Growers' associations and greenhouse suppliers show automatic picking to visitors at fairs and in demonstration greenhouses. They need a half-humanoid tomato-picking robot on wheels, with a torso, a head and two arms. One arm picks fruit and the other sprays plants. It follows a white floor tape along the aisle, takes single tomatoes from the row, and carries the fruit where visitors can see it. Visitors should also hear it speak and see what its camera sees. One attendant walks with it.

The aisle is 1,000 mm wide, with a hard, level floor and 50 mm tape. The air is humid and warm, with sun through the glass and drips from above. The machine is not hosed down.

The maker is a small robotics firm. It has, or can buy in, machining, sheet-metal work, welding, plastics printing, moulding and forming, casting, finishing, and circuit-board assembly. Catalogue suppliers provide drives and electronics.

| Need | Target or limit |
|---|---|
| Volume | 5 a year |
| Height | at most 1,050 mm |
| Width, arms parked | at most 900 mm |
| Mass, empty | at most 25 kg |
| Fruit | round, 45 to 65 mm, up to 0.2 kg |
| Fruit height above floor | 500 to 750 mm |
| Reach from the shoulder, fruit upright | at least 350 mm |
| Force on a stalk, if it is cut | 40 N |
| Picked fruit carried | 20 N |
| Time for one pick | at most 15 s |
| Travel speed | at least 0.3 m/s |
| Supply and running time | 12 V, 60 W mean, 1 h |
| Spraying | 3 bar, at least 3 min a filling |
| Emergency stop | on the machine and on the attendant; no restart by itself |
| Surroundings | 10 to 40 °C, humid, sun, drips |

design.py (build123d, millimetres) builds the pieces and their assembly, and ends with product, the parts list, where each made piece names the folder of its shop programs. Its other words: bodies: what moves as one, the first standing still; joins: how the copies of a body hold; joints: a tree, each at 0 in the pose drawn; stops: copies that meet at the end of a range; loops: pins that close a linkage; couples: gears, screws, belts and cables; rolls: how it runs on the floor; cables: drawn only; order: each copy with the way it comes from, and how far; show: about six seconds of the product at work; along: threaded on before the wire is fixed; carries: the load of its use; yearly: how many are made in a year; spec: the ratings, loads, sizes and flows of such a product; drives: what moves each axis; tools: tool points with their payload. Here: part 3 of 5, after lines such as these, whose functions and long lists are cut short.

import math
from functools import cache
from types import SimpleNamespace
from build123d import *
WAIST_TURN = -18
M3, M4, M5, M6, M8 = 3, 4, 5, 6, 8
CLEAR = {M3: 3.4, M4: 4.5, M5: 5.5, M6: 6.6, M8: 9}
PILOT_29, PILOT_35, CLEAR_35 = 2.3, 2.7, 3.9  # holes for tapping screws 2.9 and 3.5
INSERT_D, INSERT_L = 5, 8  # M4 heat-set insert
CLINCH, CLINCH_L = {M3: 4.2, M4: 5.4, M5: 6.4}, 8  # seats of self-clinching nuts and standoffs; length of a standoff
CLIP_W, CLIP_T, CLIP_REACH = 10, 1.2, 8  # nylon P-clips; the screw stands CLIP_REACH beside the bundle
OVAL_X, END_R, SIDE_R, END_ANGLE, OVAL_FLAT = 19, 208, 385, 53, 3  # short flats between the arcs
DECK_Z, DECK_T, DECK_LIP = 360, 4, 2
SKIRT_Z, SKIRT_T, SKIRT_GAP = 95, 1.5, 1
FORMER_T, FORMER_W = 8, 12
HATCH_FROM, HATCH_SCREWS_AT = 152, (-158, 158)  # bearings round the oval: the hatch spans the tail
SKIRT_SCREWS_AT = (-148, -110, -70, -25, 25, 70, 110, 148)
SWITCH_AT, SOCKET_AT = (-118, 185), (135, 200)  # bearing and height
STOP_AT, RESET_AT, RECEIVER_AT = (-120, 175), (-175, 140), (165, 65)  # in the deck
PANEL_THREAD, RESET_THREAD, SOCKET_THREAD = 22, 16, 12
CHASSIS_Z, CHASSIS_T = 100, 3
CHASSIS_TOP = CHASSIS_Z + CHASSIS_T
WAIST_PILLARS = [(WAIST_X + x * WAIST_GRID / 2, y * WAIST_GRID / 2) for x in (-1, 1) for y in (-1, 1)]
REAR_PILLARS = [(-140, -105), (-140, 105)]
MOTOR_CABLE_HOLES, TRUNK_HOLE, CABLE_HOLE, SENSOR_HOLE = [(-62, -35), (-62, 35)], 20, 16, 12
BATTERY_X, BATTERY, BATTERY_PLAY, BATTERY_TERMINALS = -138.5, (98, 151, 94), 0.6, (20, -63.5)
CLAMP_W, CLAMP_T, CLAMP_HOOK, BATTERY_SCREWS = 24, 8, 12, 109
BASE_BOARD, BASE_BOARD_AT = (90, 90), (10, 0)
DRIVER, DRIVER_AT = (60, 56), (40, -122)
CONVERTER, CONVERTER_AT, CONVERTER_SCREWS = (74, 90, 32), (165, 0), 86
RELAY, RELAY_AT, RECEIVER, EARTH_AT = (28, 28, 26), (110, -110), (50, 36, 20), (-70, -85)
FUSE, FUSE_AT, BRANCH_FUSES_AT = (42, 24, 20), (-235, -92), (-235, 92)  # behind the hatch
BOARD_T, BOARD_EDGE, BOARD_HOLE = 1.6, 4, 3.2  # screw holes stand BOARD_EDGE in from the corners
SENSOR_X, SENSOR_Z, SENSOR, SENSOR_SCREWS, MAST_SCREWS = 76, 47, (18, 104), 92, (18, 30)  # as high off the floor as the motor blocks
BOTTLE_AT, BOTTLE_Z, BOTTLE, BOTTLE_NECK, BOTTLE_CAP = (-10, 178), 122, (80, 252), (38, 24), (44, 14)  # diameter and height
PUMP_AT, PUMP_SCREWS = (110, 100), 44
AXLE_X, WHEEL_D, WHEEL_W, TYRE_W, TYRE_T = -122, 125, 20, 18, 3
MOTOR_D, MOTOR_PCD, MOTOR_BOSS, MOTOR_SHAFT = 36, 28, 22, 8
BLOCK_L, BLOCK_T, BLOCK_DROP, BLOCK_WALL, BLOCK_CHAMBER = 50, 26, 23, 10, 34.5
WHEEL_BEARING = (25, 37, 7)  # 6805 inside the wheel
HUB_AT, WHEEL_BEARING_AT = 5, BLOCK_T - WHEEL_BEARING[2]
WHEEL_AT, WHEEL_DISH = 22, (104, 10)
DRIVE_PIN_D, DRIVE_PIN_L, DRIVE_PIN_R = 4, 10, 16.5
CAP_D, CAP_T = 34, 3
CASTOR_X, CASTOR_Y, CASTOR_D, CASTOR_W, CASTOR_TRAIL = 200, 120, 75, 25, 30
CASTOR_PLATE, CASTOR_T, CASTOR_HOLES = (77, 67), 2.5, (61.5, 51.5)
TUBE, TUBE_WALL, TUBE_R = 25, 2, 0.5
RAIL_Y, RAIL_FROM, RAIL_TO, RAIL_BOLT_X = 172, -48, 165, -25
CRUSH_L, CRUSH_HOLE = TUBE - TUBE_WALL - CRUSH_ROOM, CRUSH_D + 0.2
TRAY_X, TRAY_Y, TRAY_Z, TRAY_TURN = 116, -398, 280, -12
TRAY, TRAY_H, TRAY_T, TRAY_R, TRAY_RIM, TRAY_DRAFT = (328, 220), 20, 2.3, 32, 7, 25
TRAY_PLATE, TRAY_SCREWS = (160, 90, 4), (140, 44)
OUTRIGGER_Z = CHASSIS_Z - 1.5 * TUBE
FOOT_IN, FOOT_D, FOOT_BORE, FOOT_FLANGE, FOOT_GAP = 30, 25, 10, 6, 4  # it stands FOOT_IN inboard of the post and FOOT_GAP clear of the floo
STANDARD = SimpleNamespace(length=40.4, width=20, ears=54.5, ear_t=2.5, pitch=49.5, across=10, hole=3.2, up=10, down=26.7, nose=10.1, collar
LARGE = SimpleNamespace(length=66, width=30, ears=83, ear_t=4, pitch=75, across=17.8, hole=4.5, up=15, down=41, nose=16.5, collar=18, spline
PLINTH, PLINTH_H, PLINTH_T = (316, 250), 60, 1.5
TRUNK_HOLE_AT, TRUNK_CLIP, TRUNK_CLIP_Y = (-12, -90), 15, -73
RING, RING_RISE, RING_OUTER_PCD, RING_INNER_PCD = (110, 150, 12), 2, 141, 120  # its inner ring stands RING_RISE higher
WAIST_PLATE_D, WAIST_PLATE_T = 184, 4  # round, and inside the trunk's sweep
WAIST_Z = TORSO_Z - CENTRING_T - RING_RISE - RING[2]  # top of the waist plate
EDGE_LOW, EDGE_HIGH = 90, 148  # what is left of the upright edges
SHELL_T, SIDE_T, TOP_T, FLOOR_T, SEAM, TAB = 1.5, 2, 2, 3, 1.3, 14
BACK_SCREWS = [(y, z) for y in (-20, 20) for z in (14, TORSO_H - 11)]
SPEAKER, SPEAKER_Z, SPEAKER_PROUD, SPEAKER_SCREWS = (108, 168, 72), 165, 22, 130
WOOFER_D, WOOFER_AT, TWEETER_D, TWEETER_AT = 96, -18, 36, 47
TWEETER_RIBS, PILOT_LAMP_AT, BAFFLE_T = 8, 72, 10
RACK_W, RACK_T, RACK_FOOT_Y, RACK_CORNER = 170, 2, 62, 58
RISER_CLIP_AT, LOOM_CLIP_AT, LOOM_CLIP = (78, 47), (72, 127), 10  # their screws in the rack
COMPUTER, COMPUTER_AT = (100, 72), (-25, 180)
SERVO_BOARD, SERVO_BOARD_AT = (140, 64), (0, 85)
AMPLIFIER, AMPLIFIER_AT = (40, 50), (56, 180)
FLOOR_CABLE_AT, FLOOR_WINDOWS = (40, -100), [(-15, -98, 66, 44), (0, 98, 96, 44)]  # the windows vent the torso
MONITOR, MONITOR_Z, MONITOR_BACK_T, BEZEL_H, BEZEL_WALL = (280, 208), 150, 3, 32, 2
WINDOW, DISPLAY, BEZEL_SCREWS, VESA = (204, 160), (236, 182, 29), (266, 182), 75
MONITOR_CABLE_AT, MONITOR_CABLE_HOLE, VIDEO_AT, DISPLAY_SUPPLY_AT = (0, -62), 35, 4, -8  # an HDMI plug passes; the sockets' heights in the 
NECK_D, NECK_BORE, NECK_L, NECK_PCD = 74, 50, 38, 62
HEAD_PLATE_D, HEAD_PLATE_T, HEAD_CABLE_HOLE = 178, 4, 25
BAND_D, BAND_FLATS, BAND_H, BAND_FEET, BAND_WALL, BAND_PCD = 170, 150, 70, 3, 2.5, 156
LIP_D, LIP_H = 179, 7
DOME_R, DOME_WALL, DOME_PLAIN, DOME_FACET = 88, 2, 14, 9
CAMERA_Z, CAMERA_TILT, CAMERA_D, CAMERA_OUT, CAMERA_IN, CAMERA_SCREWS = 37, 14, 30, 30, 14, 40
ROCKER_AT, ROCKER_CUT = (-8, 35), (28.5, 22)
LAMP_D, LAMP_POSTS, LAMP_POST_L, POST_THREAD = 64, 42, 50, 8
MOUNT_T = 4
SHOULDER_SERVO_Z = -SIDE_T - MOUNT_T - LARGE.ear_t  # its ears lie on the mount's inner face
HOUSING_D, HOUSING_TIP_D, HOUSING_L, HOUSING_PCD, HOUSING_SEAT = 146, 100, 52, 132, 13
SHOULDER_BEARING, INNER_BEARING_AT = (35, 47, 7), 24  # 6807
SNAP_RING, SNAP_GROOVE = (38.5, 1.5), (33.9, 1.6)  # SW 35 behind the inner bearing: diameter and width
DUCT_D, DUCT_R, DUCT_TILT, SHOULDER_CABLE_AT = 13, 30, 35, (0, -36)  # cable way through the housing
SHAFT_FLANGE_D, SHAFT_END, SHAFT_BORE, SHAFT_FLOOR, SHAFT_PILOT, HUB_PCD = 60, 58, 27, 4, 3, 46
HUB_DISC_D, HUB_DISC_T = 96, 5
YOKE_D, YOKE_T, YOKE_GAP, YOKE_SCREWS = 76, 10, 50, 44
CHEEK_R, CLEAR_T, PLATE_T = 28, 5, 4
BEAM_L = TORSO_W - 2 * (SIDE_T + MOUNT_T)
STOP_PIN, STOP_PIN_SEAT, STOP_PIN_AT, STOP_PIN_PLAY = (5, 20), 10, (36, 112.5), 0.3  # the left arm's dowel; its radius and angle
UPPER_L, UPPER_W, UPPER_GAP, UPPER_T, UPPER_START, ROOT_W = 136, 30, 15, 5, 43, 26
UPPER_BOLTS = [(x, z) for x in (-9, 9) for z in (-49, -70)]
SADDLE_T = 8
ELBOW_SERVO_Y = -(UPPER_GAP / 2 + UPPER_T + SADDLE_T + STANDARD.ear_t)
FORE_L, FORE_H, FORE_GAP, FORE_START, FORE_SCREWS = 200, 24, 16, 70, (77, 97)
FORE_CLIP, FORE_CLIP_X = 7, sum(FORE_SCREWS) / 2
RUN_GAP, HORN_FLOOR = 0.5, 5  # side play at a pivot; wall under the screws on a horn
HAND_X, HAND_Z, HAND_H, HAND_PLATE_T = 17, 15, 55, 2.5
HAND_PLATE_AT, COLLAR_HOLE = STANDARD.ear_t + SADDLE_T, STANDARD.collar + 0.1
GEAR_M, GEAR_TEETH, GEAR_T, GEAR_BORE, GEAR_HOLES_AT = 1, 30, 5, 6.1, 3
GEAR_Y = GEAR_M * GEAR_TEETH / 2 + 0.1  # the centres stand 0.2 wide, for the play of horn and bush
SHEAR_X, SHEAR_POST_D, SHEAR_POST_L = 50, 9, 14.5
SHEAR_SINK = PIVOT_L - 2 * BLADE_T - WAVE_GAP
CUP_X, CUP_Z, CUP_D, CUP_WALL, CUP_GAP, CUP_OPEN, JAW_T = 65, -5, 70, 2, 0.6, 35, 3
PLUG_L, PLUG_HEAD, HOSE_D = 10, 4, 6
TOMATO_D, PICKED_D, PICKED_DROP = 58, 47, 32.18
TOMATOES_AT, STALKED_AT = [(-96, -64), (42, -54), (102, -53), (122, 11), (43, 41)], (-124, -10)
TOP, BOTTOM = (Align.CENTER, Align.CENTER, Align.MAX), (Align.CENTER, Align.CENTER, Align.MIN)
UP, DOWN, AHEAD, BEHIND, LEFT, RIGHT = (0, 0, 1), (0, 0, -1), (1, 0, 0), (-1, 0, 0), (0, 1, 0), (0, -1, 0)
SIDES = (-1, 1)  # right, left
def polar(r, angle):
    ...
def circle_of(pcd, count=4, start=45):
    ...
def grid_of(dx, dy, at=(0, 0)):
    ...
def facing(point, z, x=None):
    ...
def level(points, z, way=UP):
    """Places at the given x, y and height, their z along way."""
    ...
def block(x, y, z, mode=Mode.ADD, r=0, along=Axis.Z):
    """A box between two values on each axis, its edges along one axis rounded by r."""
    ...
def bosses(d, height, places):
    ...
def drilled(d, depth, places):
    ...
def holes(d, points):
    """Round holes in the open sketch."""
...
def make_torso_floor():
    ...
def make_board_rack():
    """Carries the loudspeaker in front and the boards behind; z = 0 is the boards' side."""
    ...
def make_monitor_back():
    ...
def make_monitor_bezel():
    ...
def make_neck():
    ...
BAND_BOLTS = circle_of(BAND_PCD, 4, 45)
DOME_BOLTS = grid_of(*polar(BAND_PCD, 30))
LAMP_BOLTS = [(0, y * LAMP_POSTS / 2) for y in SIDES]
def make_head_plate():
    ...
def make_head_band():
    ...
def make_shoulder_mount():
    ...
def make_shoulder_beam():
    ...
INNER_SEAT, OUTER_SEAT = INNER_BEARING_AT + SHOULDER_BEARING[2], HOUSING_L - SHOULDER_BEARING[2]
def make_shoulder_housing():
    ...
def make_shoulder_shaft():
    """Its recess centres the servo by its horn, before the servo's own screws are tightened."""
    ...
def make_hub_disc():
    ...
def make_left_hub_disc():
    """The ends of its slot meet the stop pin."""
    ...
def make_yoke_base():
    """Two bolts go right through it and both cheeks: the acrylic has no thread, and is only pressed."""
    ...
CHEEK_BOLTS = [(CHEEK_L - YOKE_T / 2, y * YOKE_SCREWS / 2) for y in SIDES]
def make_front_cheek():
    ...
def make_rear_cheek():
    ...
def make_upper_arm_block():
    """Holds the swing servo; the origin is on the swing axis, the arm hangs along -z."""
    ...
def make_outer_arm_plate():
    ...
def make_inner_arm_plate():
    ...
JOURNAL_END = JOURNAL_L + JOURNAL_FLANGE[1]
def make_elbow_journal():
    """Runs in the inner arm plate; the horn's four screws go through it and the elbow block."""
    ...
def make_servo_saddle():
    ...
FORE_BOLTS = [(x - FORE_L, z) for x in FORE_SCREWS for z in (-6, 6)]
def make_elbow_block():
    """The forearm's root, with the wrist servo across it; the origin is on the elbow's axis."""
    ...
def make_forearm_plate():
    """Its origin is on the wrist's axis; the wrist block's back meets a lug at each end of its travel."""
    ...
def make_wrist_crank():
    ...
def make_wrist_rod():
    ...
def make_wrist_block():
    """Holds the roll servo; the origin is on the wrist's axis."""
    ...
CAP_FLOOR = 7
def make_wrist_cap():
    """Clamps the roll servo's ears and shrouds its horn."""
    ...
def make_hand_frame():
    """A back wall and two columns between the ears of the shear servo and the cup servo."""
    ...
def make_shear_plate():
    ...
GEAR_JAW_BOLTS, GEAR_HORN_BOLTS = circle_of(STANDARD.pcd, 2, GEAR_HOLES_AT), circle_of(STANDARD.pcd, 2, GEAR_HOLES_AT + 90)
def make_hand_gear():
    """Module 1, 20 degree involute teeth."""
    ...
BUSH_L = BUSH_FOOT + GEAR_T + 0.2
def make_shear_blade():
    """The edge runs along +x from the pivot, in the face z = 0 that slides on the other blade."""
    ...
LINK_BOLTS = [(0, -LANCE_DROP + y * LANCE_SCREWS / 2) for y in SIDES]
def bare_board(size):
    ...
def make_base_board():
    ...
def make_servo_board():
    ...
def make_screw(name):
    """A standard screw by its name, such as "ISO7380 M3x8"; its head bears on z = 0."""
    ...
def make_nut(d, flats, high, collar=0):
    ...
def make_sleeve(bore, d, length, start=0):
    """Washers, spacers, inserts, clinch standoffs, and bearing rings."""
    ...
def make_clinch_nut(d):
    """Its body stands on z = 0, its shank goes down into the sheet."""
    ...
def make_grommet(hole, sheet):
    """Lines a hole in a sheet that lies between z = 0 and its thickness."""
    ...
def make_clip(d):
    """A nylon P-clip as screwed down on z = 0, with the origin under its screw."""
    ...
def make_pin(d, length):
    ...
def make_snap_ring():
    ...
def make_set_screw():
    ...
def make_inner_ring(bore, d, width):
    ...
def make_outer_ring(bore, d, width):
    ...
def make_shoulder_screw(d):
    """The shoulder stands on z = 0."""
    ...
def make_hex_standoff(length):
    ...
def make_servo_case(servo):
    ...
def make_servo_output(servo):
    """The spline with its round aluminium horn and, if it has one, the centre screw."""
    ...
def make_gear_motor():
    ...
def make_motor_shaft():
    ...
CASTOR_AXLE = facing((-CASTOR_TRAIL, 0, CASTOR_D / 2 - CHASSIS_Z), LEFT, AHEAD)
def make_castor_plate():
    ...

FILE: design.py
def make_castor_fork():
    axle = CASTOR_AXLE.position
    with BuildPart() as fork:
        with BuildSketch(Plane.XZ):
            Polygon((25, -11.5), (-25, -11.5), (axle.X - 10, axle.Z), (axle.X - 3, axle.Z - 10), (axle.X + 7, axle.Z - 8), (25, -20.5), align=None)
        extrude(amount=16 + CASTOR_T, both=True)
        block((-60, 60), (-16, 16), (-90, -14), Mode.SUBTRACT)
        turned([(0, -7), (46, -7), (50, -11.5), (0, -11.5)])
        drilled(10.2, 8, [Pos(0, 0, -7)])
        with Locations(CASTOR_AXLE):
            Cylinder(4, 50)
    return fork.part


def make_castor_wheel():
    with BuildPart() as wheel:
        with Locations(CASTOR_AXLE):
            Cylinder(CASTOR_D / 2, CASTOR_W)
        fillet(wheel.edges().filter_by(GeomType.CIRCLE), 4)
        for d, depth in ((57, 0.75), (49.5, 7.5)):
            drilled(d, depth, [CASTOR_AXLE * facing((0, 0, z * CASTOR_W / 2), (0, 0, z)) for z in SIDES])
        with Locations(CASTOR_AXLE):
            Cylinder(9.2, 31.6)
            Cylinder(4.1, 32, mode=Mode.SUBTRACT)
    return wheel.part


def make_ring_outer():
    with BuildPart() as ring:
        turned([(131.2, 0), (RING[1], 0), (RING[1], RING[2]), (131.2, RING[2]), (131.2, 9), (134.2, 7), (131.2, 5)])
        drilled(M4, 9, level(circle_of(RING_OUTER_PCD, 4, 22.5), 0, DOWN))
    return ring.part


def make_ring_inner():
    """With its row of balls."""
    with BuildPart() as ring:
        turned([(RING[0], 2), (131, 2), (131, 5), (134, 7), (131, 9), (131, RING[2] + 2), (RING[0], RING[2] + 2)])
        drilled(M4, 9, level(circle_of(RING_INNER_PCD), RING[2] + 2))
    return ring.part


def make_battery():
    with BuildPart() as battery:
        block((-BATTERY[0] / 2, BATTERY[0] / 2), (-BATTERY[1] / 2, BATTERY[1] / 2), (0, BATTERY[2]), r=3)
        fillet(battery.edges().group_by(Axis.Z)[-1], 2.5)
        with Locations(*[(x * BATTERY_TERMINALS[0], BATTERY_TERMINALS[1], BATTERY[2]) for x in SIDES]):
            Box(6.3, 0.8, 6, align=BOTTOM)  # push-on tabs
    return battery.part


def make_module(size, parts):
    """A bought board with its larger parts: x, y, length, width, height."""
    with BuildPart() as module:
        bare_board(size)
        for x, y, long, wide, high in parts:
            with Locations((x, y, BOARD_T)):
                Box(long, wide, high, align=BOTTOM)
    return module.part


def make_motor_driver():
    return make_module(DRIVER, [(0, 6, 28, 22, 20), (-23, 0, 8, 22, 10), (23, 0, 8, 22, 10), (0, -22, 24, 6, 9)])


def make_computer():
    return make_module(COMPUTER, [(0, 0, 44, 40, 14), (-10, 28, 48, 14, 15), (0, -31, 52, 5, 9), (42, 0, 14, 30, 8)])


def make_amplifier():
    return make_module(AMPLIFIER, [(0, 0, 18, 18, 10), (0, -19, 20, 8, 10), (0, 19, 20, 8, 10)])


def make_converter():
    long, wide, high = CONVERTER
    with BuildPart() as converter:
        with BuildSketch():
            SlotCenterToCenter(CONVERTER_SCREWS, 12)
            holes(CLEAR[M4], [(x * CONVERTER_SCREWS / 2, 0) for x in SIDES])
        extrude(amount=3)
        Box(long, wide, high, align=BOTTOM)
        with Locations((0, 0, high)):
            with GridLocations(8, 0, 8, 1):
                Box(4, wide, 9, align=TOP, mode=Mode.SUBTRACT)
    return converter.part


def make_tabbed_box(long, wide, high):
    """A relay, receiver or fuse block beside its fixing tab."""
    with BuildPart() as box:
        block((-6, 8), (-6, 6), (0, 3), r=2)
        block((7, 7 + long), (-wide / 2, wide / 2), (0, high), r=2)
        drilled(CLEAR[M4], 3, [Pos(0, 0, 3)])
    return box.part


def make_line_sensor():
    """z = 0 is the board's top face; the five infrared elements look down."""
    with BuildPart() as sensor:
        with BuildSketch():
            Rectangle(*SENSOR)
            holes(BOARD_HOLE, [(0, y * SENSOR_SCREWS / 2) for y in SIDES])
        extrude(amount=-BOARD_T)
        with Locations((0, 0, -BOARD_T)):
            with GridLocations(0, 18, 1, 5):
                Box(10, 6, 5, align=TOP)
        Box(5, 18, 5, align=BOTTOM)
    return sensor.part


PANEL_THREAD_L, STOP_DEEP, RESET_DEEP, SWITCH_DEEP, SOCKET_DEEP = 13, 47, 33, 40, 14
RESET_HEAD, RESET_CAP, RESET_SUNK, RESET_THREAD_L, RESET_TAG = (18, 2), 12, 2.5, 15, 7
NUT_AT, STOP_NUT, RESET_NUT, SWITCH_NUT, SOCKET_NUT = 2, (29, 6), (18, 3), (27, 4), (14, 4.3)  # the nuts are drawn NUT_AT behind the collar; width and height


def panel_body(thread, long, collar, high):
    turned([(0, -long), (thread, -long), (thread, 0), (collar, 0), (collar, high - 0.5), (collar - 1, high), (0, high)])


def make_panel_nut(thread, flats, high):
    with BuildPart() as nut:
        with BuildSketch(Plane.XY.offset(-NUT_AT)):
            RegularPolygon(flats / 2, 6, major_radius=False, rotation=30)
            holes(thread, [(0, 0)])
        extrude(amount=-high)
    return nut.part


def make_stop_body():
    with BuildPart() as body:
        panel_body(PANEL_THREAD, PANEL_THREAD_L, 29.5, 11)
        drilled(18.3, 6, [Pos(0, 0, 11)])
    return body.part


def make_stop_nut():
    with BuildPart() as nut:
        with BuildSketch(Plane.XY.offset(-NUT_AT)):
            Circle(STOP_NUT[0] / 2)
            holes(2.9, circle_of(STOP_NUT[0], 12, 0))
            holes(PANEL_THREAD, [(0, 0)])
        extrude(amount=-STOP_NUT[1])
    return nut.part


def make_stop_contacts():
    """Clips on behind the nut."""
    with BuildPart() as contacts:
        block((-14.75, 14.75), (-14.75, 14.75), (-19, -PANEL_THREAD_L), r=2)
        block((-4.85, 4.85), (-19, 19), (-STOP_DEEP, -19))
        drilled(6.5, 1, level([(0, -14), (0, 14)], -STOP_DEEP, DOWN))  # terminal screws
    return contacts.part

def make_stop_head():
    with BuildPart() as head:
        turned([(0, 10.2), (18, 10.2), (18, 20), (40, 20), (40, 39), (0, 39)])
        fillet(head.edges().group_by(Axis.Z)[-1], 9.5)
    return head.part


def make_reset_body():
    head, high = RESET_HEAD
    with BuildPart() as body:
        bosses(head, high, [Pos()])
        chamfer(body.edges().sort_by(Axis.Z)[-1], 0.8)
        bosses(RESET_THREAD, RESET_THREAD_L, [facing((0, 0, 0), DOWN)])
        bosses(RESET_THREAD - 2, RESET_DEEP - RESET_TAG, [facing((0, 0, 0), DOWN)])
        for x in (-4, 0, 4):  # solder tags
            block((x - 0.25, x + 0.25), (-1.4, 1.4), (-RESET_DEEP, RESET_TAG - RESET_DEEP))
        drilled(1.2, 10, [facing((5, 0, 2 - RESET_DEEP), AHEAD)])
        drilled(RESET_CAP + 0.1, RESET_SUNK, [shifted(high)])
        drilled(RESET_CAP + 2.1, 1.1, [shifted(high - RESET_SUNK + 1.1)])
    return body.part


def make_reset_cap():
    with BuildPart() as cap:
        bosses(RESET_CAP, RESET_SUNK + 0.3, [shifted(RESET_HEAD[1] - RESET_SUNK)])
        fillet(cap.edges().sort_by(Axis.Z)[-1], 0.25)
        bosses(RESET_CAP + 2, 1, [shifted(RESET_HEAD[1] - RESET_SUNK)])  # its rim keeps it in the barrel
    return cap.part


def make_main_switch():
    with BuildPart() as switch:
        panel_body(PANEL_THREAD, PANEL_THREAD_L, 50, 7)
        bosses(PANEL_THREAD - 2, SWITCH_DEEP, [facing((0, 0, 0), DOWN)])
        block((-22, 22), (-5, 5), (7, 18), r=4, along=Axis.Y)
    return switch.part


def make_charge_socket():
    with BuildPart() as socket:
        panel_body(SOCKET_THREAD, SOCKET_DEEP, 13.8, 2)
        for y in SIDES:
            block((-6, 6), (y * 5.5, y * 7), (-SOCKET_DEEP, 0), Mode.SUBTRACT)
        drilled(6.3, 10, [Pos(0, 0, 2)])
    return socket.part


def make_speaker():
    """z = 0 is its face."""
    wide, high, deep = SPEAKER
    with BuildPart() as speaker:
        block((-wide / 2, wide / 2), (-high / 2, high / 2), (-deep, 0), r=2)
        chamfer(speaker.edges().group_by(Axis.Z)[-1], 1)
        drilled(WOOFER_D, 1, [(0, WOOFER_AT)])
        bosses(WOOFER_D - 5, 1.5, [(0, WOOFER_AT, -1)])  # grille
        with Locations((0, TWEETER_AT)):
            Cone(7, TWEETER_D / 2, 5, align=TOP, mode=Mode.SUBTRACT)
        with Locations((0, TWEETER_AT, -8)):
            Sphere(6.5)
        with Locations((0, TWEETER_AT, -5)):  # ribs in the tweeter's horn
            with PolarLocations(TWEETER_D / 4 + 2, TWEETER_RIBS):
                Box(TWEETER_D / 2 - 4, 1.2, 4.5, align=BOTTOM)
        with Locations((0, PILOT_LAMP_AT, -1)):
            Sphere(2)
        with BuildSketch(Plane.XY.offset(-BAFFLE_T)):  # seam between baffle and cabinet
            Rectangle(wide + 1, high + 1)
            RectangleRounded(wide - 1.6, high - 1.6, 1.2, mode=Mode.SUBTRACT)
        extrude(amount=-0.8, mode=Mode.SUBTRACT)
        drilled(M4, 10, level([(0, y * SPEAKER_SCREWS / 2) for y in SIDES], -deep, DOWN))
    return speaker.part


def make_display():
    with BuildPart() as display:
        Box(*DISPLAY, align=BOTTOM)
        drilled(M4, 8, level(grid_of(VESA, VESA), 0, DOWN))  # VESA 75
        with Locations(Pos(*MONITOR_CABLE_AT) * Pos(0, VIDEO_AT)):  # HDMI socket
            Box(14.2, 4.7, 8, align=BOTTOM, mode=Mode.SUBTRACT)
        drilled(6.3, 9, [Pos(*MONITOR_CABLE_AT) * facing((0, DISPLAY_SUPPLY_AT, 0), DOWN)])  # barrel socket
    return display.part


def make_pump():
    with BuildPart() as pump:
        with BuildSketch():
            SlotCenterToCenter(PUMP_SCREWS, 14)
            holes(CLEAR[M4], [(x * PUMP_SCREWS / 2, 0) for x in SIDES])
        extrude(amount=2)
        turned([(0, 0), (28, 0), (28, 42), (34, 42), (34, 66), (0, 66)])
        bosses(12, 10, level([(-8, 0), (8, 0)], 66))  # push-in inlet and outlet
    return pump.part


BOTTLE_OUTLET = facing((BOTTLE[0] / 2 + 12, 0, 9), AHEAD)


def make_bottle():
    """A washer tank with its outlet at the foot; z = 0 is its bottom."""
    (d, high), (neck, neck_h), wall = BOTTLE, BOTTLE_NECK, 1.2
    with BuildPart() as bottle:
        turned([(0, 0), (d - 4, 0), (d, 2), (d, high - neck_h - 10), (neck, high - neck_h), (neck, high), (0, high)])
        bosses(12, 14, [BOTTLE_OUTLET * facing((0, 0, 0), DOWN)])
        turned([(0, wall), (d - 5, wall), (d - 2 * wall, 2.5), (d - 2 * wall, high - neck_h - 10.8), (neck - 5, high - neck_h - 0.4), (neck - 5, high), (0, high)], Mode.SUBTRACT)
        drilled(HOSE_D - 2, 16, [BOTTLE_OUTLET])
    return bottle.part


def make_bottle_cap():
    """z = 0 lies on the neck's rim."""
    d, high = BOTTLE_CAP
    with BuildPart() as cap:
        turned([(1.5, 0), (BOTTLE_NECK[0], 0), (BOTTLE_NECK[0], 2 - high), (d, 2 - high), (d, 1), (d - 2, 2), (1.5, 2)])
        drilled(2, high, level(circle_of(d + 0.6, 16), 2))  # grip flutes
    return cap.part


def make_dome():
    """A party lamp's lens: rows of six-sided facets over a plain band."""
    rows = [(DOME_FACET * k, max(1, round(360 / DOME_FACET * math.cos(math.radians(DOME_FACET * k))))) for k in range(-1, 90 // DOME_FACET + 1)]
    normals = [Vector(*polar(polar(1, up)[0], 360 * (j + k % 2 / 2) / count), polar(1, up)[1]) for k, (up, count) in enumerate(rows) for j in range(count)]
    lattice = ConvexPolyhedron([n * 100 for n in normals] + [Vector(0, 0, -100)])
    corners = [face.normal_at() * (100 * (DOME_R - 0.6) / face.normal_at().dot(face.center())) for face in lattice.faces()]
    with BuildPart() as dome:
        ConvexPolyhedron(corners)
        split(bisect_by=Plane.XY.offset(DOME_PLAIN))
        Cone(DOME_R, DOME_R - 0.4, DOME_PLAIN, align=BOTTOM)
        Sphere(DOME_R - 0.6 - DOME_WALL, mode=Mode.SUBTRACT)
        bosses(17, DOME_PLAIN - 2, DOME_BOLTS)
        drilled(PILOT_29, 10, level(DOME_BOLTS, 0, DOWN))
    return dome.part


def make_camera():
    """Board camera with its lens barrel; z is the line of sight, z = 0 the band's wall."""
    with BuildPart() as camera:
        turned([(0, -CAMERA_IN), (CAMERA_D, -CAMERA_IN), (CAMERA_D, CAMERA_OUT), (CAMERA_D - 4, CAMERA_OUT), (CAMERA_D - 8, CAMERA_OUT - 5), (0, CAMERA_OUT - 3)])
        block((-CAMERA_SCREWS / 2 - 4, CAMERA_SCREWS / 2 + 4), (-16, 16), (-CAMERA_IN - 2, -CAMERA_IN), r=2)
        block((-14, 14), (-14, 14), (-CAMERA_IN - 10, -CAMERA_IN - 2))
        drilled(BOARD_HOLE, 2, level([(x * CAMERA_SCREWS / 2, 0) for x in SIDES], -CAMERA_IN))
    return camera.part


def make_lamp_board():
    with BuildPart() as lamp:
        with BuildSketch():
            Circle(LAMP_D / 2)
            holes(BOARD_HOLE, LAMP_BOLTS)
        extrude(amount=BOARD_T)
        bosses(36, 22, [Pos(0, 0, BOARD_T)])  # heat sink
        with Locations(*level(circle_of(20, 3), BOARD_T + 22)):
            Sphere(4)
    return lamp.part


def make_rocker_housing():
    long, wide = ROCKER_CUT
    with BuildPart() as housing:
        block((-15.5, 15.5), (-12.5, 12.5), (0, 2.2), r=1)
        Box(long - 0.3, wide - 0.3, 17, align=TOP)
        with BuildSketch(Plane.XZ):  # snap wedges
            Polygon((-long / 2 - 0.5, -BAND_WALL), (-long / 2 + 0.2, -11), (long / 2 - 0.2, -11), (long / 2 + 0.5, -BAND_WALL), align=None)
        extrude(amount=4.5, both=True)
        block((-11, 11), (-8, 8), (-3, 2.2), Mode.SUBTRACT)
    return housing.part


def make_rocker():
    with BuildPart() as rocker:
        with BuildSketch(Plane.XZ):
            Polygon((-10.9, -3), (10.9, -3), (10.9, 5), (0, 2.8), (-10.9, 2.6), align=None)
        extrude(amount=7.9, both=True)
    return rocker.part


@cache
def make_tomato(d):
    """Stands on z = 0."""
    r = d / 2
    with BuildPart() as fruit:
        with BuildSketch(Plane.XZ):
            with BuildLine():
                Line((0, 0), (0.2 * r, 0))
                ThreePointArc((0.2 * r, 0), (0.766 * r, 0.234 * r), (r, 0.8 * r))
                ThreePointArc((r, 0.8 * r), (0.8 * r, 1.42 * r), (0.25 * r, 1.7 * r))
                Polyline((0.25 * r, 1.7 * r), (0, 1.6 * r), (0, 0))
            make_face()
        revolve(axis=Axis.Z)
    return fruit.part


def make_stalked_tomato():
    """With the piece of truss that was cut off with it."""
    top = 0.8 * TOMATO_D
    twigs = [((0, 0, top - 3), (-2, 0, top + 30)), ((7, 4, top - 3), (8, 6, top + 27)), ((17, 13, top + 23), (-36, -28, top + 45)), ((-34, -26, top + 43), (-58, -45, top + 68))]
    with BuildPart() as fruit:
        add(make_tomato(TOMATO_D))
        for a, b in twigs:
            bosses(3.4 if a[2] < top else 4, (Vector(b) - Vector(a)).length, [facing(a, Vector(b) - Vector(a))])
    return fruit.part


# ======================================================================== where the small parts go

def within(frame, places):
    return [frame * place for place in places]


def panel_nut_place(at, width):
    """Draws a nut up inside the curved skirt, until its edges bear."""
    radius = (END_R if abs(polar(1, at[0])[0]) > polar(1, END_ANGLE)[0] else SIDE_R) - SKIRT_T
    return on_oval(*at, SKIRT_T - NUT_AT + radius - math.sqrt(radius**2 - width**2 / 4)) * Rot(0, 0, 30)


def shifted(z):
    return Pos(0, 0, z)


WAIST_OUTPUT = TORSO * shifted(-LARGE.top)
SHOULDER_OUTPUT = {side: HUB[side] * shifted(SHOULDER_SERVO_Z) for side in SIDES}
DECK_NUT = shifted(NUT_AT - DECK_T)
SHEAR_SERVO, CUP_SERVO = HAND * HAND_SERVO[1], HAND * HAND_SERVO[-1]
ELBOW = UPPER * ELBOW_SERVO
CHEEK = {way: YOKE[-1] * facing((way * YOKE_GAP / 2, 0, 0), (way, 0, 0), LEFT) for way in (1, -1)}  # front, rear
LINK = {way: YOKE[1] * facing((way * (YOKE_GAP + CLEAR_T) / 2 + CLEAR_T / 2, 0, 0), BEHIND, RIGHT) for way in (1, -1)}
FORE_PLATE = {side: FORE * facing((FORE_L, side * (FORE_GAP + PLATE_T) / 2, 0), (0, side, 0), AHEAD) for side in SIDES}
YOKE_BASE = {side: HUB[side] * shifted(SHAFT_END + HUB_DISC_T) for side in SIDES}
IDLER = [servo * Pos(-2 * GEAR_Y, 0, HAND_PLATE_AT + HAND_PLATE_T) for servo in (SHEAR_SERVO, CUP_SERVO)]
JOURNAL = FORE * facing((0, UPPER_GAP / 2 - RUN_GAP, 0), LEFT, AHEAD)
WRIST_PIVOTS = [WRIST * facing((0, side * (FORE_GAP / 2 - RUN_GAP), 0), (0, side, 0)) for side in SIDES]
ROD_PINS = [CRANK_PIN, WRIST * LEVER_PIN]
UPPER_FACE = {side: [UPPER * facing((x, side * (UPPER_GAP / 2 + UPPER_T), z), (0, side, 0)) for x, z in UPPER_BOLTS] for side in SIDES}
FORE_FACE = {side: within(FORE_PLATE[side], level(FORE_BOLTS, PLATE_T / 2)) for side in SIDES}
CHEEK_FRONT = within(CHEEK[1], level(CHEEK_BOLTS, CLEAR_T)) + within(LINK[1], level(CHEEK_BOLTS, 0, DOWN))
CHEEK_REAR = within(CHEEK[-1], level(CHEEK_BOLTS, PLATE_T)) + within(LINK[-1], level(CHEEK_BOLTS, CLEAR_T))
CLIPS = {  # bundle and place
    "Trunk clip": (TRUNK_CLIP, [WAIST * facing((0, TRUNK_CLIP_Y, -WAIST_PLATE_T), DOWN, LEFT), RACK_AT * Pos(*RISER_CLIP_AT) * Rot(0, 0, 180)]),
    "Loom clip": (LOOM_CLIP, [RACK_AT * Pos(*LOOM_CLIP_AT) * Rot(0, 0, -90)]),
    "Forearm clip": (FORE_CLIP, [FORE * facing((FORE_CLIP_X, FORE_GAP / 2 + PLATE_T, 0), LEFT, UP)]),
}
ON_CLIP = {name: [at * shifted(2 * CLIP_T) for at in places] for name, (_, places) in CLIPS.items()}
M4_WASHER, RAIL_WASHER = (4.3, 9, 0.8), (5.3, 15, 1)
RAIL_Z, OUTRIGGER_UNDER = CHASSIS_Z - TUBE, CHASSIS_Z - 2 * TUBE
BASE_BOARD_Z, RACK_BOARD_Z = CHASSIS_Z + CLINCH_L, CLINCH_L - RACK_T
SHOULDER_BEARINGS = [FLANK[side] * shifted(z) for side in SIDES for z in (INNER_BEARING_AT, OUTER_SEAT)]

SCREWS = {
    "Former screw": ("TAPPING 3.5x9.5", level(FORMER_BOLTS, CHASSIS_Z, DOWN)),
    "Pillar screw": ("ISO7380 M5x12", level(WAIST_PILLARS + REAR_PILLARS, CHASSIS_Z, DOWN)),
    "Rail bolt": ("ISO4762 M5x40", level(RAIL_BOLTS, RAIL_Z - RAIL_WASHER[2], DOWN)),
    "Outrigger bolt": ("ISO4762 M5x65", level(OUTRIGGER_BOLTS, OUTRIGGER_UNDER - RAIL_WASHER[2], DOWN)),
    "Foot bolt": ("ISO4762 M5x40", level(FOOT_BOLTS, OUTRIGGER_UNDER - FOOT_FLANGE, DOWN)),
    "Tray screw": ("ISO7380 M4x8", within(TRAY_AT, level(grid_of(*TRAY_SCREWS), TRAY_T + M4_WASHER[2]))),
    "Motor screw": ("ISO7380 M3x16", [at for side in SIDES for at in within(DRIVE[side], level(circle_of(MOTOR_PCD), BLOCK_WALL))]),
    "Block screw": ("ISO7380 M5x12", level(BLOCK_BOLTS, CHASSIS_TOP)),
    "Wheel screw": ("ISO7380 M6x12", [DRIVE[side] * shifted(WHEEL_AT + WHEEL_W + CAP_T) for side in SIDES]),
    "Guard screw": ("TAPPING 3.5x13", level(GUARD_BOLTS, CHASSIS_Z, DOWN)),
    "Castor bolt": ("ISO7380 M8x16", level(CASTOR_BOLTS, CHASSIS_Z - CASTOR_T, DOWN)),
    "Mast screw": ("TAPPING 3.5x13", level(MAST_BOLTS, CHASSIS_TOP)),
    "Sensor screw": ("TAPPING 2.9x9.5", level([(SENSOR_X, y * SENSOR_SCREWS / 2) for y in SIDES], SENSOR_Z - BOARD_T, DOWN)),
    "Battery bolt": ("ISO4762 M5x110", level(BATTERY_BOLTS, CHASSIS_TOP + BATTERY[2] + CLAMP_T)),
    "Base board screw": ("ISO7380 M3x6", level(BASE_STANDOFFS, BASE_BOARD_Z + BOARD_T)),
    "Module screw": ("ISO7380 M4x8", level(MODULE_BOLTS, CHASSIS_TOP + 3)),
    "Sprayer screw": ("ISO7380 M4x8", level(PUMP_BOLTS + HOLDER_BOLTS, CHASSIS_TOP + 2)),
    "Earth screw": ("ISO7380 M4x8", level([EARTH_AT], CHASSIS_TOP + M4_WASHER[2])),
    "Receiver screw": ("ISO7380 M4x16", level([RECEIVER_AT], DECK_Z)),
    "Skirt screw": ("TAPPING 3.5x13", [on_oval(bearing, z) for z in SKIRT_SCREW_Z for bearing in SKIRT_SCREWS_AT]),
    "Hatch screw": ("TAPPING 3.5x13", [on_oval(bearing, z) for z in SKIRT_SCREW_Z for bearing in HATCH_SCREWS_AT]),
    "Clip screw": ("ISO7380 M4x6", ON_CLIP["Trunk clip"] + ON_CLIP["Loom clip"]),
    "Plinth screw": ("ISO7380 M5x16", level(REAR_PILLARS, DECK_Z + PLINTH_T)),
    "Waist bolt": ("ISO4762 M5x80", level(WAIST_PILLARS, WAIST_Z)),
    "Waist servo screw": ("ISO7380 M4x8", ear_places(LARGE, WAIST_SERVO, 0, DOWN)),
    "Outer ring screw": ("ISO7380 M4x12", within(WAIST, level(circle_of(RING_OUTER_PCD, 4, 22.5), -WAIST_PLATE_T, DOWN))),
    "Inner ring screw": ("ISO7380 M4x12", within(TORSO, level(circle_of(RING_INNER_PCD), FLOOR_T))),
    "Waist horn screw": ("ISO7380 M3x6", horn_places(LARGE, WAIST_OUTPUT, FLOOR_T)),
    "Floor screw": ("ISO7380 M4x8", within(TORSO, level(FLOOR_BOLTS, FLOOR_T + SIDE_T))),
    "Shoulder servo screw": ("ISO7380 M4x10", [at for side in SIDES for at in ear_places(LARGE, SHOULDER_SERVO[side], 0, DOWN)]),
    "Housing screw": ("ISO7380 M4x20", [at for side in SIDES for at in within(FLANK[side], level(HOUSING_BOLTS[1:], HOUSING_SEAT))]),
    "Beam screw": ("ISO7380 M4x30", [FLANK[side] * Pos(*HOUSING_BOLTS[0], HOUSING_SEAT) for side in SIDES]),
    "Shaft screw": ("ISO4762 M3x8", [at for side in SIDES for at in horn_places(LARGE, SHOULDER_OUTPUT[side], SHAFT_FLOOR)]),
    "Yoke screw": ("ISO7380 M4x20", [at for side in SIDES for at in within(YOKE_BASE[side], level(HUB_BOLTS, YOKE_T + M4_WASHER[2]))]),
    "Speaker screw": ("ISO7380 M4x10", within(RACK_AT, level(SPEAKER_BOLTS, 0))),
    "Rack board screw": ("ISO7380 M3x6", within(RACK_AT, level(RACK_STANDOFFS, RACK_BOARD_Z + BOARD_T))),
    "Back screw": ("ISO7380 M3x6", within(BACK, level(BACK_SCREWS, 0))),
    "Display screw": ("ISO7380 M4x10", within(SCREEN, level(grid_of(VESA, VESA), -SHELL_T, DOWN))),
    "Bezel screw": ("TAPPING 2.9x13", within(SCREEN, level(grid_of(*BEZEL_SCREWS), 0, DOWN))),
    "Neck screw": ("TAPPING 3.5x16", within(NECK, level(NECK_BOLTS, NECK_L + HEAD_PLATE_T) + level(NECK_BOLTS[:1], -TOP_T - RACK_T, DOWN) + level(NECK_BOLTS[1:], -TOP_T, DOWN))),
    "Band screw": ("TAPPING 2.9x13", within(HEAD, level(BAND_BOLTS, -HEAD_PLATE_T, DOWN))),
    "Dome screw": ("TAPPING 2.9x16", within(HEAD, level(DOME_BOLTS, BAND_H - LIP_H, DOWN))),
    "Camera screw": ("TAPPING 2.9x9.5", within(HEAD * CAMERA, level([(x * CAMERA_SCREWS / 2, 0) for x in SIDES], -CAMERA_IN - 2, DOWN))),
    "Lamp screw": ("ISO7380 M3x6", within(HEAD, level(LAMP_BOLTS, LAMP_POST_L + BOARD_T))),
    "Lamp post screw": ("ISO7380 M3x10", within(HEAD, level(LAMP_BOLTS, -HEAD_PLATE_T, DOWN))),
    "Cheek screw": ("ISO4762 M4x70", [at * shifted(M4_WASHER[2]) for at in CHEEK_FRONT]),
    "Swing horn screw": ("ISO7380 M3x8", horn_places(STANDARD, YOKE[-1] * SWING_SERVO, CLEAR_T)),
    "Swing servo screw": ("TAPPING 2.9x13", ear_places(STANDARD, UPPER * SWING_SERVO, STANDARD.ear_t)),
    "Arm plate bolt": ("ISO7380 M3x30", UPPER_FACE[-1]),
    "Elbow servo bolt": ("ISO7380 M3x20", ear_places(STANDARD, ELBOW, STANDARD.ear_t + SADDLE_T + UPPER_T)),
    "Elbow horn screw": ("ISO7380 M3x25", within(JOURNAL, level(circle_of(STANDARD.pcd), JOURNAL_END))),
    "Wrist servo screw": ("TAPPING 2.9x9.5", ear_places(STANDARD, FORE * WRIST_SERVO, STANDARD.ear_t)),
    "Forearm bolt": ("ISO7380 M3x30", FORE_FACE[-1]),
    "Forearm clip screw": ("TAPPING 3.5x16", ON_CLIP["Forearm clip"]),
    "Crank screw": ("ISO7380 M3x8", horn_places(STANDARD, CRANK, HORN_FLOOR)),
    "Roll servo screw": ("TAPPING 2.9x19", ear_places(STANDARD, WRIST * ROLL_SERVO, STANDARD.ear_t + CAP_FLOOR)),
    "Roll horn screw": ("ISO7380 M3x8", horn_places(STANDARD, HAND * HAND_HORN, HORN_FLOOR)),
    "Hand screw": ("TAPPING 2.9x25", [at for servo in (SHEAR_SERVO, CUP_SERVO) for at in ear_places(STANDARD, servo, HAND_PLATE_AT + HAND_PLATE_T)]),
    "Idler screw": ("ISO7380 M3x12", [at * shifted(BUSH_L + 0.5) for at in IDLER]),
    "Gear screw": ("ISO7380 M3x8", [at for way in (1, -1) for at in within(GEAR[way, 1], level(GEAR_HORN_BOLTS, GEAR_T))]),
    "Jaw screw": ("ISO7380 M3x8", [at for side in SIDES for at in within(JAW[side], level(circle_of(STANDARD.pcd, 2, 0), -JAW_T, DOWN))]),
    "Post screw": ("ISO7380 M3x8", [SHEAR_POST * facing((0, 0, -HAND_PLATE_T), DOWN)]),
    "Link screw": ("ISO7380 M3x12", [LINK[1] * facing((0, 0, 0), DOWN), LINK[-1] * shifted(CLEAR_T)]),
    "Lance screw": ("TAPPING 2.9x13", within(LINK[1], level(LINK_BOLTS, 0, DOWN)) + within(LINK[-1], level(LINK_BOLTS, CLEAR_T))),
}
GROMMETS = {  # hole, thickness of sheet and places
    "Sensor grommet": (SENSOR_HOLE, CHASSIS_T, level([(SENSOR_X, 0)], CHASSIS_Z)),
    "Motor grommet": (TRUNK_HOLE, CHASSIS_T, level(MOTOR_CABLE_HOLES, CHASSIS_Z)),
    "Plinth grommet": (TRUNK_HOLE, PLINTH_T, level([TRUNK_HOLE_AT], DECK_Z)),
    "Floor grommet": (TRUNK_HOLE, FLOOR_T, [TORSO * Pos(*FLOOR_CABLE_AT)]),
    "Shoulder grommet": (CABLE_HOLE, SIDE_T, [FLANK[side] * Pos(*SHOULDER_CABLE_AT, -SIDE_T) for side in SIDES]),
    "Neck grommet": (HEAD_CABLE_HOLE, TOP_T, [NECK * shifted(-TOP_T)]),
    "Back grommet": (MONITOR_CABLE_HOLE, SHELL_T, [SCREEN * Pos(*MONITOR_CABLE_AT, -SHELL_T)]),
}
PLACES = {
    **{name: places for name, (_, _, places) in GROMMETS.items()},
    **{name: places for name, (_, places) in (SCREWS | CLIPS).items()},
    "Chassis nut": level(CHASSIS_NUTS, CHASSIS_Z, DOWN),
    "Earth washer": level([EARTH_AT], CHASSIS_TOP),
    "Receiver nut": [UNDER_DECK * shifted(3)],
    "Floor nut": within(TORSO, level(FLOOR_BOLTS, 0, DOWN)),
    "Rack nut": within(RACK_AT, level([RISER_CLIP_AT, LOOM_CLIP_AT], -RACK_T, DOWN)),
    "Back nut": [BACK * facing((y, z, -SHELL_T - (FLOOR_T if z < EDGE_LOW else TOP_T)), DOWN) for y, z in BACK_SCREWS],
    "Base standoff": level(BASE_STANDOFFS, CHASSIS_Z),
    "Rack standoff": within(RACK_AT, level(RACK_STANDOFFS, -RACK_T)),
    "Pillar": level(WAIST_PILLARS + REAR_PILLARS, CHASSIS_TOP),
    "Crush sleeve": level(sorted(RAIL_BOLTS + OUTRIGGER_BOLTS, key=lambda at: at[1]), RAIL_Z + TUBE_WALL) + level(OUTRIGGER_BOLTS + FOOT_BOLTS, OUTRIGGER_UNDER + TUBE_WALL),
    "Rail washer": level(RAIL_BOLTS, RAIL_Z, DOWN) + level(OUTRIGGER_BOLTS, OUTRIGGER_UNDER, DOWN),
    "Rail nut": level(RAIL_BOLTS + OUTRIGGER_BOLTS, CHASSIS_TOP),
    "Foot nut": level(FOOT_BOLTS, OUTRIGGER_UNDER + TUBE_WALL + CRUSH_L),  # on its crush sleeve
    "Tray washer": within(TRAY_AT, level(grid_of(*TRAY_SCREWS), TRAY_T)),
    "Yoke washer": [at for side in SIDES for at in within(YOKE_BASE[side], level(HUB_BOLTS, YOKE_T))],
    "Cheek washer": CHEEK_FRONT[:2] + CHEEK_REAR[:2] + CHEEK_FRONT[2:] + CHEEK_REAR[2:],
    "Cheek nut": [at * shifted(M4_WASHER[2]) for at in CHEEK_REAR],
    "Arm plate nut": UPPER_FACE[1],
    "Forearm nut": FORE_FACE[1],
    "Insert": ROD_PINS,
    "Rod screw": ROD_PINS,
    "Pivot screw": WRIST_PIVOTS + [SHEAR_POST * shifted(SHEAR_POST_L - SHEAR_SINK)],
    "Castor nut": level(CASTOR_BOLTS, CHASSIS_TOP),
    "Battery nut": level(BATTERY_BOLTS, CHASSIS_Z, DOWN),
    "Waist spacer": level(WAIST_PILLARS, DECK_Z + PLINTH_T),
    "Lamp post": within(HEAD, level(LAMP_BOLTS, 0)),
    "Elbow servo nut": ear_places(STANDARD, ELBOW, 0, DOWN),
    "Tomato": within(TRAY_AT, level(TOMATOES_AT, TRAY_T)),
}


def screws(name):
    size, places = SCREWS[name]
    return [at * make_screw(size) for at in places]


def grommets(name):
    hole, sheet, places = GROMMETS[name]
    return [at * make_grommet(hole, sheet) for at in places]


def clips(name):
    d, places = CLIPS[name]
    return [at * make_clip(d) for at in places]

if __name__ == "__main__":
    m8_nut, m5_nut, m4_nut, m3_nut = make_nut(M8, 13, 6.8, 2.4), make_nut(M5, 8, 4.7, 1.5), make_nut(M4, 7, 3.2, 1.8), make_nut(M3, 5.5, 2.4, 1.6)
    standoff, crush_sleeve = make_sleeve(M3, CLINCH[M3], CLINCH_L), make_crush_sleeve()
    large_case, large_output = make_servo_case(LARGE), make_servo_output(LARGE)
    case, output = make_servo_case(STANDARD), make_servo_output(STANDARD)
    pillar, waist_spacer, gear, blade = make_pillar(), make_waist_spacer(), make_hand_gear(), make_shear_blade()
    assembly = Compound(children=[
        shifted(CHASSIS_Z) * make_chassis_plate(),  # Chassis plate-1
        *[at * standoff for at in PLACES["Base standoff"]],  # Base standoff
        *[at * make_clinch_nut(M4) for at in PLACES["Chassis nut"]],  # Chassis nut
        shifted(CHASSIS_TOP) * make_lower_former(),  # Lower former-1
        *screws("Former screw"),  # Former screw
        *[at * pillar for at in PLACES["Pillar"]],  # Pillar
        *screws("Pillar screw"),  # Pillar screw
        *[facing((RAIL_FROM, side * RAIL_Y, CHASSIS_Z - TUBE / 2), AHEAD, UP) * make_side_rail() for side in SIDES],  # Side rail
        facing((TRAY_X, TRAY_Y, OUTRIGGER_Z), LEFT, UP) * make_outrigger(),  # Outrigger-1
        facing((TRAY_X, TRAY_Y, OUTRIGGER_Z), UP, LEFT) * make_tray_post(),  # Tray post-1
        TRAY_AT * make_tray_plate(),  # Tray plate-1
        *[at * crush_sleeve for at in PLACES["Crush sleeve"]],  # Crush sleeve
        *[at * make_sleeve(*RAIL_WASHER) for at in PLACES["Rail washer"]],  # Rail washer
        *screws("Rail bolt"),  # Rail bolt
        *screws("Outrigger bolt"),  # Outrigger bolt
        *[at * m5_nut for at in PLACES["Rail nut"]],  # Rail nut
        Pos(*FOOT_BOLTS[0], OUTRIGGER_UNDER) * make_tray_foot(),  # Tray foot-1
        *screws("Foot bolt"),  # Foot bolt
        *[at * m5_nut for at in PLACES["Foot nut"]],  # Foot nut
        TRAY_AT * make_tray(),  # Tray-1
        *[at * make_sleeve(*M4_WASHER) for at in PLACES["Tray washer"]],  # Tray washer
        *screws("Tray screw"),  # Tray screw
        *[at * make_tomato(TOMATO_D) for at in PLACES["Tomato"]],  # Tomato
        TRAY_AT * Pos(*STALKED_AT, TRAY_T) * make_stalked_tomato(),  # Stalked tomato-1
        *[DRIVE[side] * make_motor_block() for side in SIDES],  # Motor block
        *[DRIVE[side] * shifted(WHEEL_BEARING_AT) * make_outer_ring(*WHEEL_BEARING) for side in SIDES],  # Wheel bearing outer ring
        *[DRIVE[side] * shifted(WHEEL_BEARING_AT) * make_inner_ring(*WHEEL_BEARING) for side in SIDES],  # Wheel bearing inner ring
        *[DRIVE[side] * make_gear_motor() for side in SIDES],  # Gear motor
        *[DRIVE[side] * make_motor_shaft() for side in SIDES],  # Gear motor shaft
        *screws("Motor screw"),  # Motor screw
        *screws("Block screw"),  # Block screw
        *[DRIVE[side] * make_wheel_hub() for side in SIDES],  # Wheel hub
        *[DRIVE[side] * facing((MOTOR_SHAFT / 2 - 1 + SET_SCREW_L, 0, SET_SCREW_AT), AHEAD) * make_set_screw() for side in SIDES],  # Set screw
        *[DRIVE[side] * Pos(-DRIVE_PIN_R, 0, HUB_FLANGE_AT) * make_pin(DRIVE_PIN_D, DRIVE_PIN_L) for side in SIDES],  # Drive pin
        *[DRIVE[side] * shifted(WHEEL_AT) * make_wheel() for side in SIDES],  # Wheel
        *[DRIVE[side] * shifted(WHEEL_AT + 1) * make_tyre() for side in SIDES],  # Tyre
        *[DRIVE[side] * shifted(WHEEL_AT + WHEEL_W) * make_hub_cap() for side in SIDES],  # Hub cap
        *screws("Wheel screw"),  # Wheel screw
        *[GUARD[side] * make_wheel_guard() for side in SIDES],  # Wheel guard
        *screws("Guard screw"),  # Guard screw
        *[CASTOR[side] * make_castor_plate() for side in SIDES],  # Castor plate
        *[CASTOR[side] * make_castor_fork() for side in SIDES],  # Castor fork
        *[CASTOR[side] * make_castor_wheel() for side in SIDES],  # Castor wheel
        *screws("Castor bolt"),  # Castor bolt
        *[at * m8_nut for at in PLACES["Castor nut"]],  # Castor nut
        Pos(SENSOR_X, 0, SENSOR_Z) * make_sensor_mast(),  # Sensor mast-1
        Pos(SENSOR_X, 0, SENSOR_Z) * make_line_sensor(),  # Line sensor-1
        *screws("Mast screw"),  # Mast screw
        *screws("Sensor screw"),  # Sensor screw
        Pos(BATTERY_X, 0, CHASSIS_TOP) * make_battery(),  # Battery-1
        Pos(BATTERY_X, 0, CHASSIS_TOP + BATTERY[2]) * make_battery_clamp(),  # Battery clamp-1
        *screws("Battery bolt"),  # Battery bolt
        *[at * make_clinch_nut(M5) for at in PLACES["Battery nut"]],  # Battery nut
        Pos(*BASE_BOARD_AT, BASE_BOARD_Z) * make_base_board(),  # Base board-1
        Pos(*DRIVER_AT, BASE_BOARD_Z) * make_motor_driver(),  # Motor driver-1
        *screws("Base board screw"),  # Base board screw
        Pos(*CONVERTER_AT, CHASSIS_TOP) * make_converter(),  # Servo supply-1
        Pos(*RELAY_AT, CHASSIS_TOP) * make_tabbed_box(*RELAY),  # Stop relay-1
        Pos(*FUSE_AT, CHASSIS_TOP) * make_tabbed_box(*FUSE),  # Fuse block-1
        Pos(*BRANCH_FUSES_AT, CHASSIS_TOP) * make_tabbed_box(*FUSE),  # Branch fuse block-1
        *screws("Module screw"),  # Module screw
        *[at * make_sleeve(*M4_WASHER) for at in PLACES["Earth washer"]],  # Earth washer
        *screws("Earth screw"),  # Earth screw
        Pos(*PUMP_AT, CHASSIS_TOP) * make_pump(),  # Pump-1
        HOLDER * make_bottle_holder(),  # Bottle holder-1
        *screws("Sprayer screw"),  # Sprayer screw
        TANK * make_bottle(),  # Bottle-1
        TANK * shifted(BOTTLE[1]) * make_bottle_cap(),  # Bottle cap-1
        shifted(SKIRT_Z) * make_skirt(),  # Skirt-1
        *screws("Skirt screw"),  # Skirt screw
        shifted(SKIRT_Z) * make_hatch(),  # Hatch-1
        *screws("Hatch screw"),  # Hatch screw
        STOP * make_stop_body(),  # Stop button-1
        STOP * make_stop_head(),  # Stop button head-1
        STOP * DECK_NUT * make_stop_nut(),  # Stop button nut-1
        STOP * make_stop_contacts(),  # Stop button contacts-1
        RESET * make_reset_body(),  # Reset button-1
        RESET * make_reset_cap(),  # Reset button cap-1
        RESET * DECK_NUT * make_panel_nut(RESET_THREAD, *RESET_NUT),  # Reset button nut-1
        UNDER_DECK * make_tabbed_box(*RECEIVER),  # Radio stop-1
        *screws("Receiver screw"),  # Receiver screw
        *[at * m4_nut for at in PLACES["Receiver nut"]],  # Receiver nut
        on_oval(*SWITCH_AT) * make_main_switch(),  # Main switch-1
        panel_nut_place(SWITCH_AT, SWITCH_NUT[0]) * make_panel_nut(PANEL_THREAD, *SWITCH_NUT),  # Switch nut-1
        on_oval(*SOCKET_AT) * make_charge_socket(),  # Charge socket-1
        panel_nut_place(SOCKET_AT, SOCKET_NUT[0]) * make_panel_nut(SOCKET_THREAD, *SOCKET_NUT),  # Socket nut-1
        shifted(DECK_Z - DECK_T - FORMER_T) * make_upper_former(),  # Upper former-1
        shifted(DECK_Z - DECK_T) * make_deck(),  # Deck-1
        shifted(DECK_Z) * make_plinth(),  # Plinth-1
        *screws("Plinth screw"),  # Plinth screw
        *[at * waist_spacer for at in PLACES["Waist spacer"]],  # Waist spacer
        WAIST * make_waist_plate(),  # Waist plate-1
        *screws("Waist bolt"),  # Waist bolt
        WAIST_SERVO * large_case,  # Waist servo-1
        WAIST_OUTPUT * large_output,  # Waist servo horn-1
        *screws("Waist servo screw"),  # Waist servo screw
        WAIST * make_ring_outer(),  # Turntable outer ring-1
        WAIST * Rot(0, 0, WAIST_TURN) * make_ring_inner(),  # Turntable inner ring-1
        TORSO * make_centring_disc(),  # Centring disc-1
        *screws("Outer ring screw"),  # Outer ring screw
        *screws("Inner ring screw"),  # Inner ring screw
        *screws("Waist horn screw"),  # Waist horn screw
        TORSO * make_torso_floor(),  # Torso floor-1
        *[at * make_clinch_nut(M4) for at in PLACES["Floor nut"]],  # Floor nut
        *[FLANK[side] * make_side_panel() for side in SIDES],  # Side panel
        *screws("Floor screw"),  # Floor screw
        *[FLANK[side] * shifted(-SIDE_T) * make_shoulder_mount() for side in SIDES],  # Shoulder mount
        *[SHOULDER_SERVO[side] * large_case for side in SIDES],  # Shoulder servo
        *[SHOULDER_OUTPUT[side] * large_output for side in SIDES],  # Shoulder servo horn
        *screws("Shoulder servo screw"),  # Shoulder servo screw
        *[FLANK[side] * make_shoulder_housing() for side in SIDES],  # Shoulder housing
        *[at * make_outer_ring(*SHOULDER_BEARING) for at in SHOULDER_BEARINGS],  # Shoulder bearing outer ring
        *[at * make_inner_ring(*SHOULDER_BEARING) for at in SHOULDER_BEARINGS],  # Shoulder bearing inner ring
        *screws("Housing screw"),  # Housing screw
        FLANK[-1] * Pos(*HOUSING_BOLTS[0], -SIDE_T - MOUNT_T - BEAM_L) * make_shoulder_beam(),  # Shoulder beam-1
        *screws("Beam screw"),  # Beam screw
        *[HUB[side] * make_shoulder_shaft() for side in SIDES],  # Shoulder shaft
        *[HUB[side] * shifted(INNER_BEARING_AT - SNAP_RING[1]) * make_snap_ring() for side in SIDES],  # Snap ring
        *screws("Shaft screw"),  # Shaft screw
        HUB[-1] * shifted(SHAFT_END) * make_hub_disc(),  # Hub disc-1
        HUB[1] * shifted(SHAFT_END) * make_left_hub_disc(),  # Left hub disc-1
        FLANK[1] * Pos(*polar(*STOP_PIN_AT), HOUSING_L - STOP_PIN_SEAT) * make_pin(*STOP_PIN),  # Stop pin-1
        *[YOKE_BASE[side] * make_yoke_base() for side in SIDES],  # Yoke base
        *[at * make_sleeve(*M4_WASHER) for at in PLACES["Yoke washer"]],  # Yoke washer
        *screws("Yoke screw"),  # Yoke screw
        RACK_AT * make_board_rack(),  # Board rack-1
        *[at * standoff for at in PLACES["Rack standoff"]],  # Rack standoff
        *[at * make_clinch_nut(M4) for at in PLACES["Rack nut"]],  # Rack nut
        SPEAKER_AT * make_speaker(),  # Loudspeaker-1
        SPEAKER_AT * Pos(0, WOOFER_AT, -1) * make_sleeve(WOOFER_D - 5, WOOFER_D, 2),  # Loudspeaker ring-1
        *screws("Speaker screw"),  # Speaker screw
        RACK_AT * Pos(*COMPUTER_AT, RACK_BOARD_Z) * make_computer(),  # Vision computer-1
        RACK_AT * Pos(*SERVO_BOARD_AT, RACK_BOARD_Z) * make_servo_board(),  # Servo board-1
        RACK_AT * Pos(*AMPLIFIER_AT, RACK_BOARD_Z) * make_amplifier(),  # Amplifier-1
        *screws("Rack board screw"),  # Rack board screw
        CHEST * make_chest_shell(),  # Chest shell-1
        BACK * make_back_shell(),  # Back shell-1
        *[at * make_clinch_nut(M3) for at in PLACES["Back nut"]],  # Back nut
        *screws("Back screw"),  # Back screw
        SCREEN * make_monitor_back(),  # Monitor back-1
        SCREEN * shifted(MONITOR_BACK_T) * make_display(),  # Display-1
        SCREEN * shifted(MONITOR_BACK_T) * make_monitor_bezel(),  # Monitor bezel-1
        *screws("Display screw"),  # Display screw
        *screws("Bezel screw"),  # Bezel screw
        NECK * make_torso_top(),  # Torso top-1
        NECK * make_neck(),  # Neck-1
        *screws("Neck screw"),  # Neck screw
        HEAD * make_head_plate(),  # Head plate-1
        HEAD * make_head_band(),  # Head band-1
        *screws("Band screw"),  # Band screw
        HEAD * shifted(BAND_H) * make_dome(),  # Dome-1
        *screws("Dome screw"),  # Dome screw
        HEAD * CAMERA * make_camera(),  # Camera-1
        *screws("Camera screw"),  # Camera screw
        HEAD * ROCKER * make_rocker_housing(),  # Lamp switch-1
        HEAD * ROCKER * make_rocker(),  # Lamp switch rocker-1
        *[at * make_hex_standoff(LAMP_POST_L) for at in PLACES["Lamp post"]],  # Lamp post
        *screws("Lamp post screw"),  # Lamp post screw
        HEAD * shifted(LAMP_POST_L) * make_lamp_board(),  # Lamp-1
        *screws("Lamp screw"),  # Lamp screw
        CHEEK[1] * make_front_cheek(),  # Front cheek-1
        CHEEK[-1] * make_rear_cheek(),  # Rear cheek-1
        *screws("Cheek screw"),  # Cheek screw
        *[at * make_sleeve(*M4_WASHER) for at in PLACES["Cheek washer"]],  # Cheek washer
        *[at * m4_nut for at in PLACES["Cheek nut"]],  # Cheek nut
        UPPER * make_upper_arm_block(),  # Upper arm block-1
        UPPER * SWING_SERVO * case,  # Swing servo-1
        YOKE[-1] * SWING_SERVO * output,  # Swing servo horn-1
        *screws("Swing servo screw"),  # Swing servo screw
        *screws("Swing horn screw"),  # Swing horn screw
        ELBOW * shifted(STANDARD.ear_t + SADDLE_T) * make_outer_arm_plate(),  # Outer arm plate-1
        ELBOW * shifted(UPPER_GAP / 2 - ELBOW_SERVO_Y) * make_inner_arm_plate(),  # Inner arm plate-1
        *screws("Arm plate bolt"),  # Arm plate bolt
        *[at * m3_nut for at in PLACES["Arm plate nut"]],  # Arm plate nut
        *[at * shifted(STANDARD.ear_t) * make_servo_saddle() for at in (ELBOW, SHEAR_SERVO, CUP_SERVO)],  # Servo saddle
        ELBOW * case,  # Elbow servo-1
        FORE * ELBOW_HORN * output,  # Elbow servo horn-1
        *screws("Elbow servo bolt"),  # Elbow servo bolt
        *[at * m3_nut for at in PLACES["Elbow servo nut"]],  # Elbow servo nut
        FORE * make_elbow_block(),  # Elbow block-1
        JOURNAL * make_elbow_journal(),  # Elbow journal-1
        *screws("Elbow horn screw"),  # Elbow horn screw
        FORE * WRIST_SERVO * case,  # Wrist servo-1
        CRANK * output,  # Wrist servo horn-1
        *screws("Wrist servo screw"),  # Wrist servo screw
        *[FORE_PLATE[side] * make_forearm_plate() for side in SIDES],  # Forearm plate
        *screws("Forearm bolt"),  # Forearm bolt
        *[at * m3_nut for at in PLACES["Forearm nut"]],  # Forearm nut
        CRANK * make_wrist_crank(),  # Wrist crank-1
        *screws("Crank screw"),  # Crank screw
        ROD * shifted(RUN_GAP) * make_wrist_rod(),  # Wrist rod-1
        *[at * make_sleeve(M4, INSERT_D, INSERT_L, -INSERT_L) for at in PLACES["Insert"]],  # Insert
        *[at * make_shoulder_screw(M4) for at in PLACES["Rod screw"]],  # Rod screw
        WRIST * make_wrist_block(),  # Wrist block-1
        WRIST * WRIST_AXLE * make_hex_standoff(FORE_GAP - 2 * RUN_GAP),  # Wrist axle-1
        *[at * make_shoulder_screw(M3) for at in PLACES["Pivot screw"]],  # Pivot screw
        WRIST * ROLL_SERVO * case,  # Roll servo-1
        HAND * HAND_HORN * output,  # Roll servo horn-1
        WRIST * ROLL_SERVO * make_wrist_cap(),  # Wrist cap-1
        *screws("Roll servo screw"),  # Roll servo screw
        HAND * make_hand_frame(),  # Hand frame-1
        *screws("Roll horn screw"),  # Roll horn screw
        *[at * case for at in (SHEAR_SERVO, CUP_SERVO)],  # Hand servo
        *[GEAR[way, 1] * Rot(0, 0, GEAR_HOLES_AT - 45) * shifted(-STANDARD.top) * output for way in (1, -1)],  # Hand servo horn
        SHEAR_SERVO * shifted(HAND_PLATE_AT) * make_shear_plate(),  # Shear plate-1
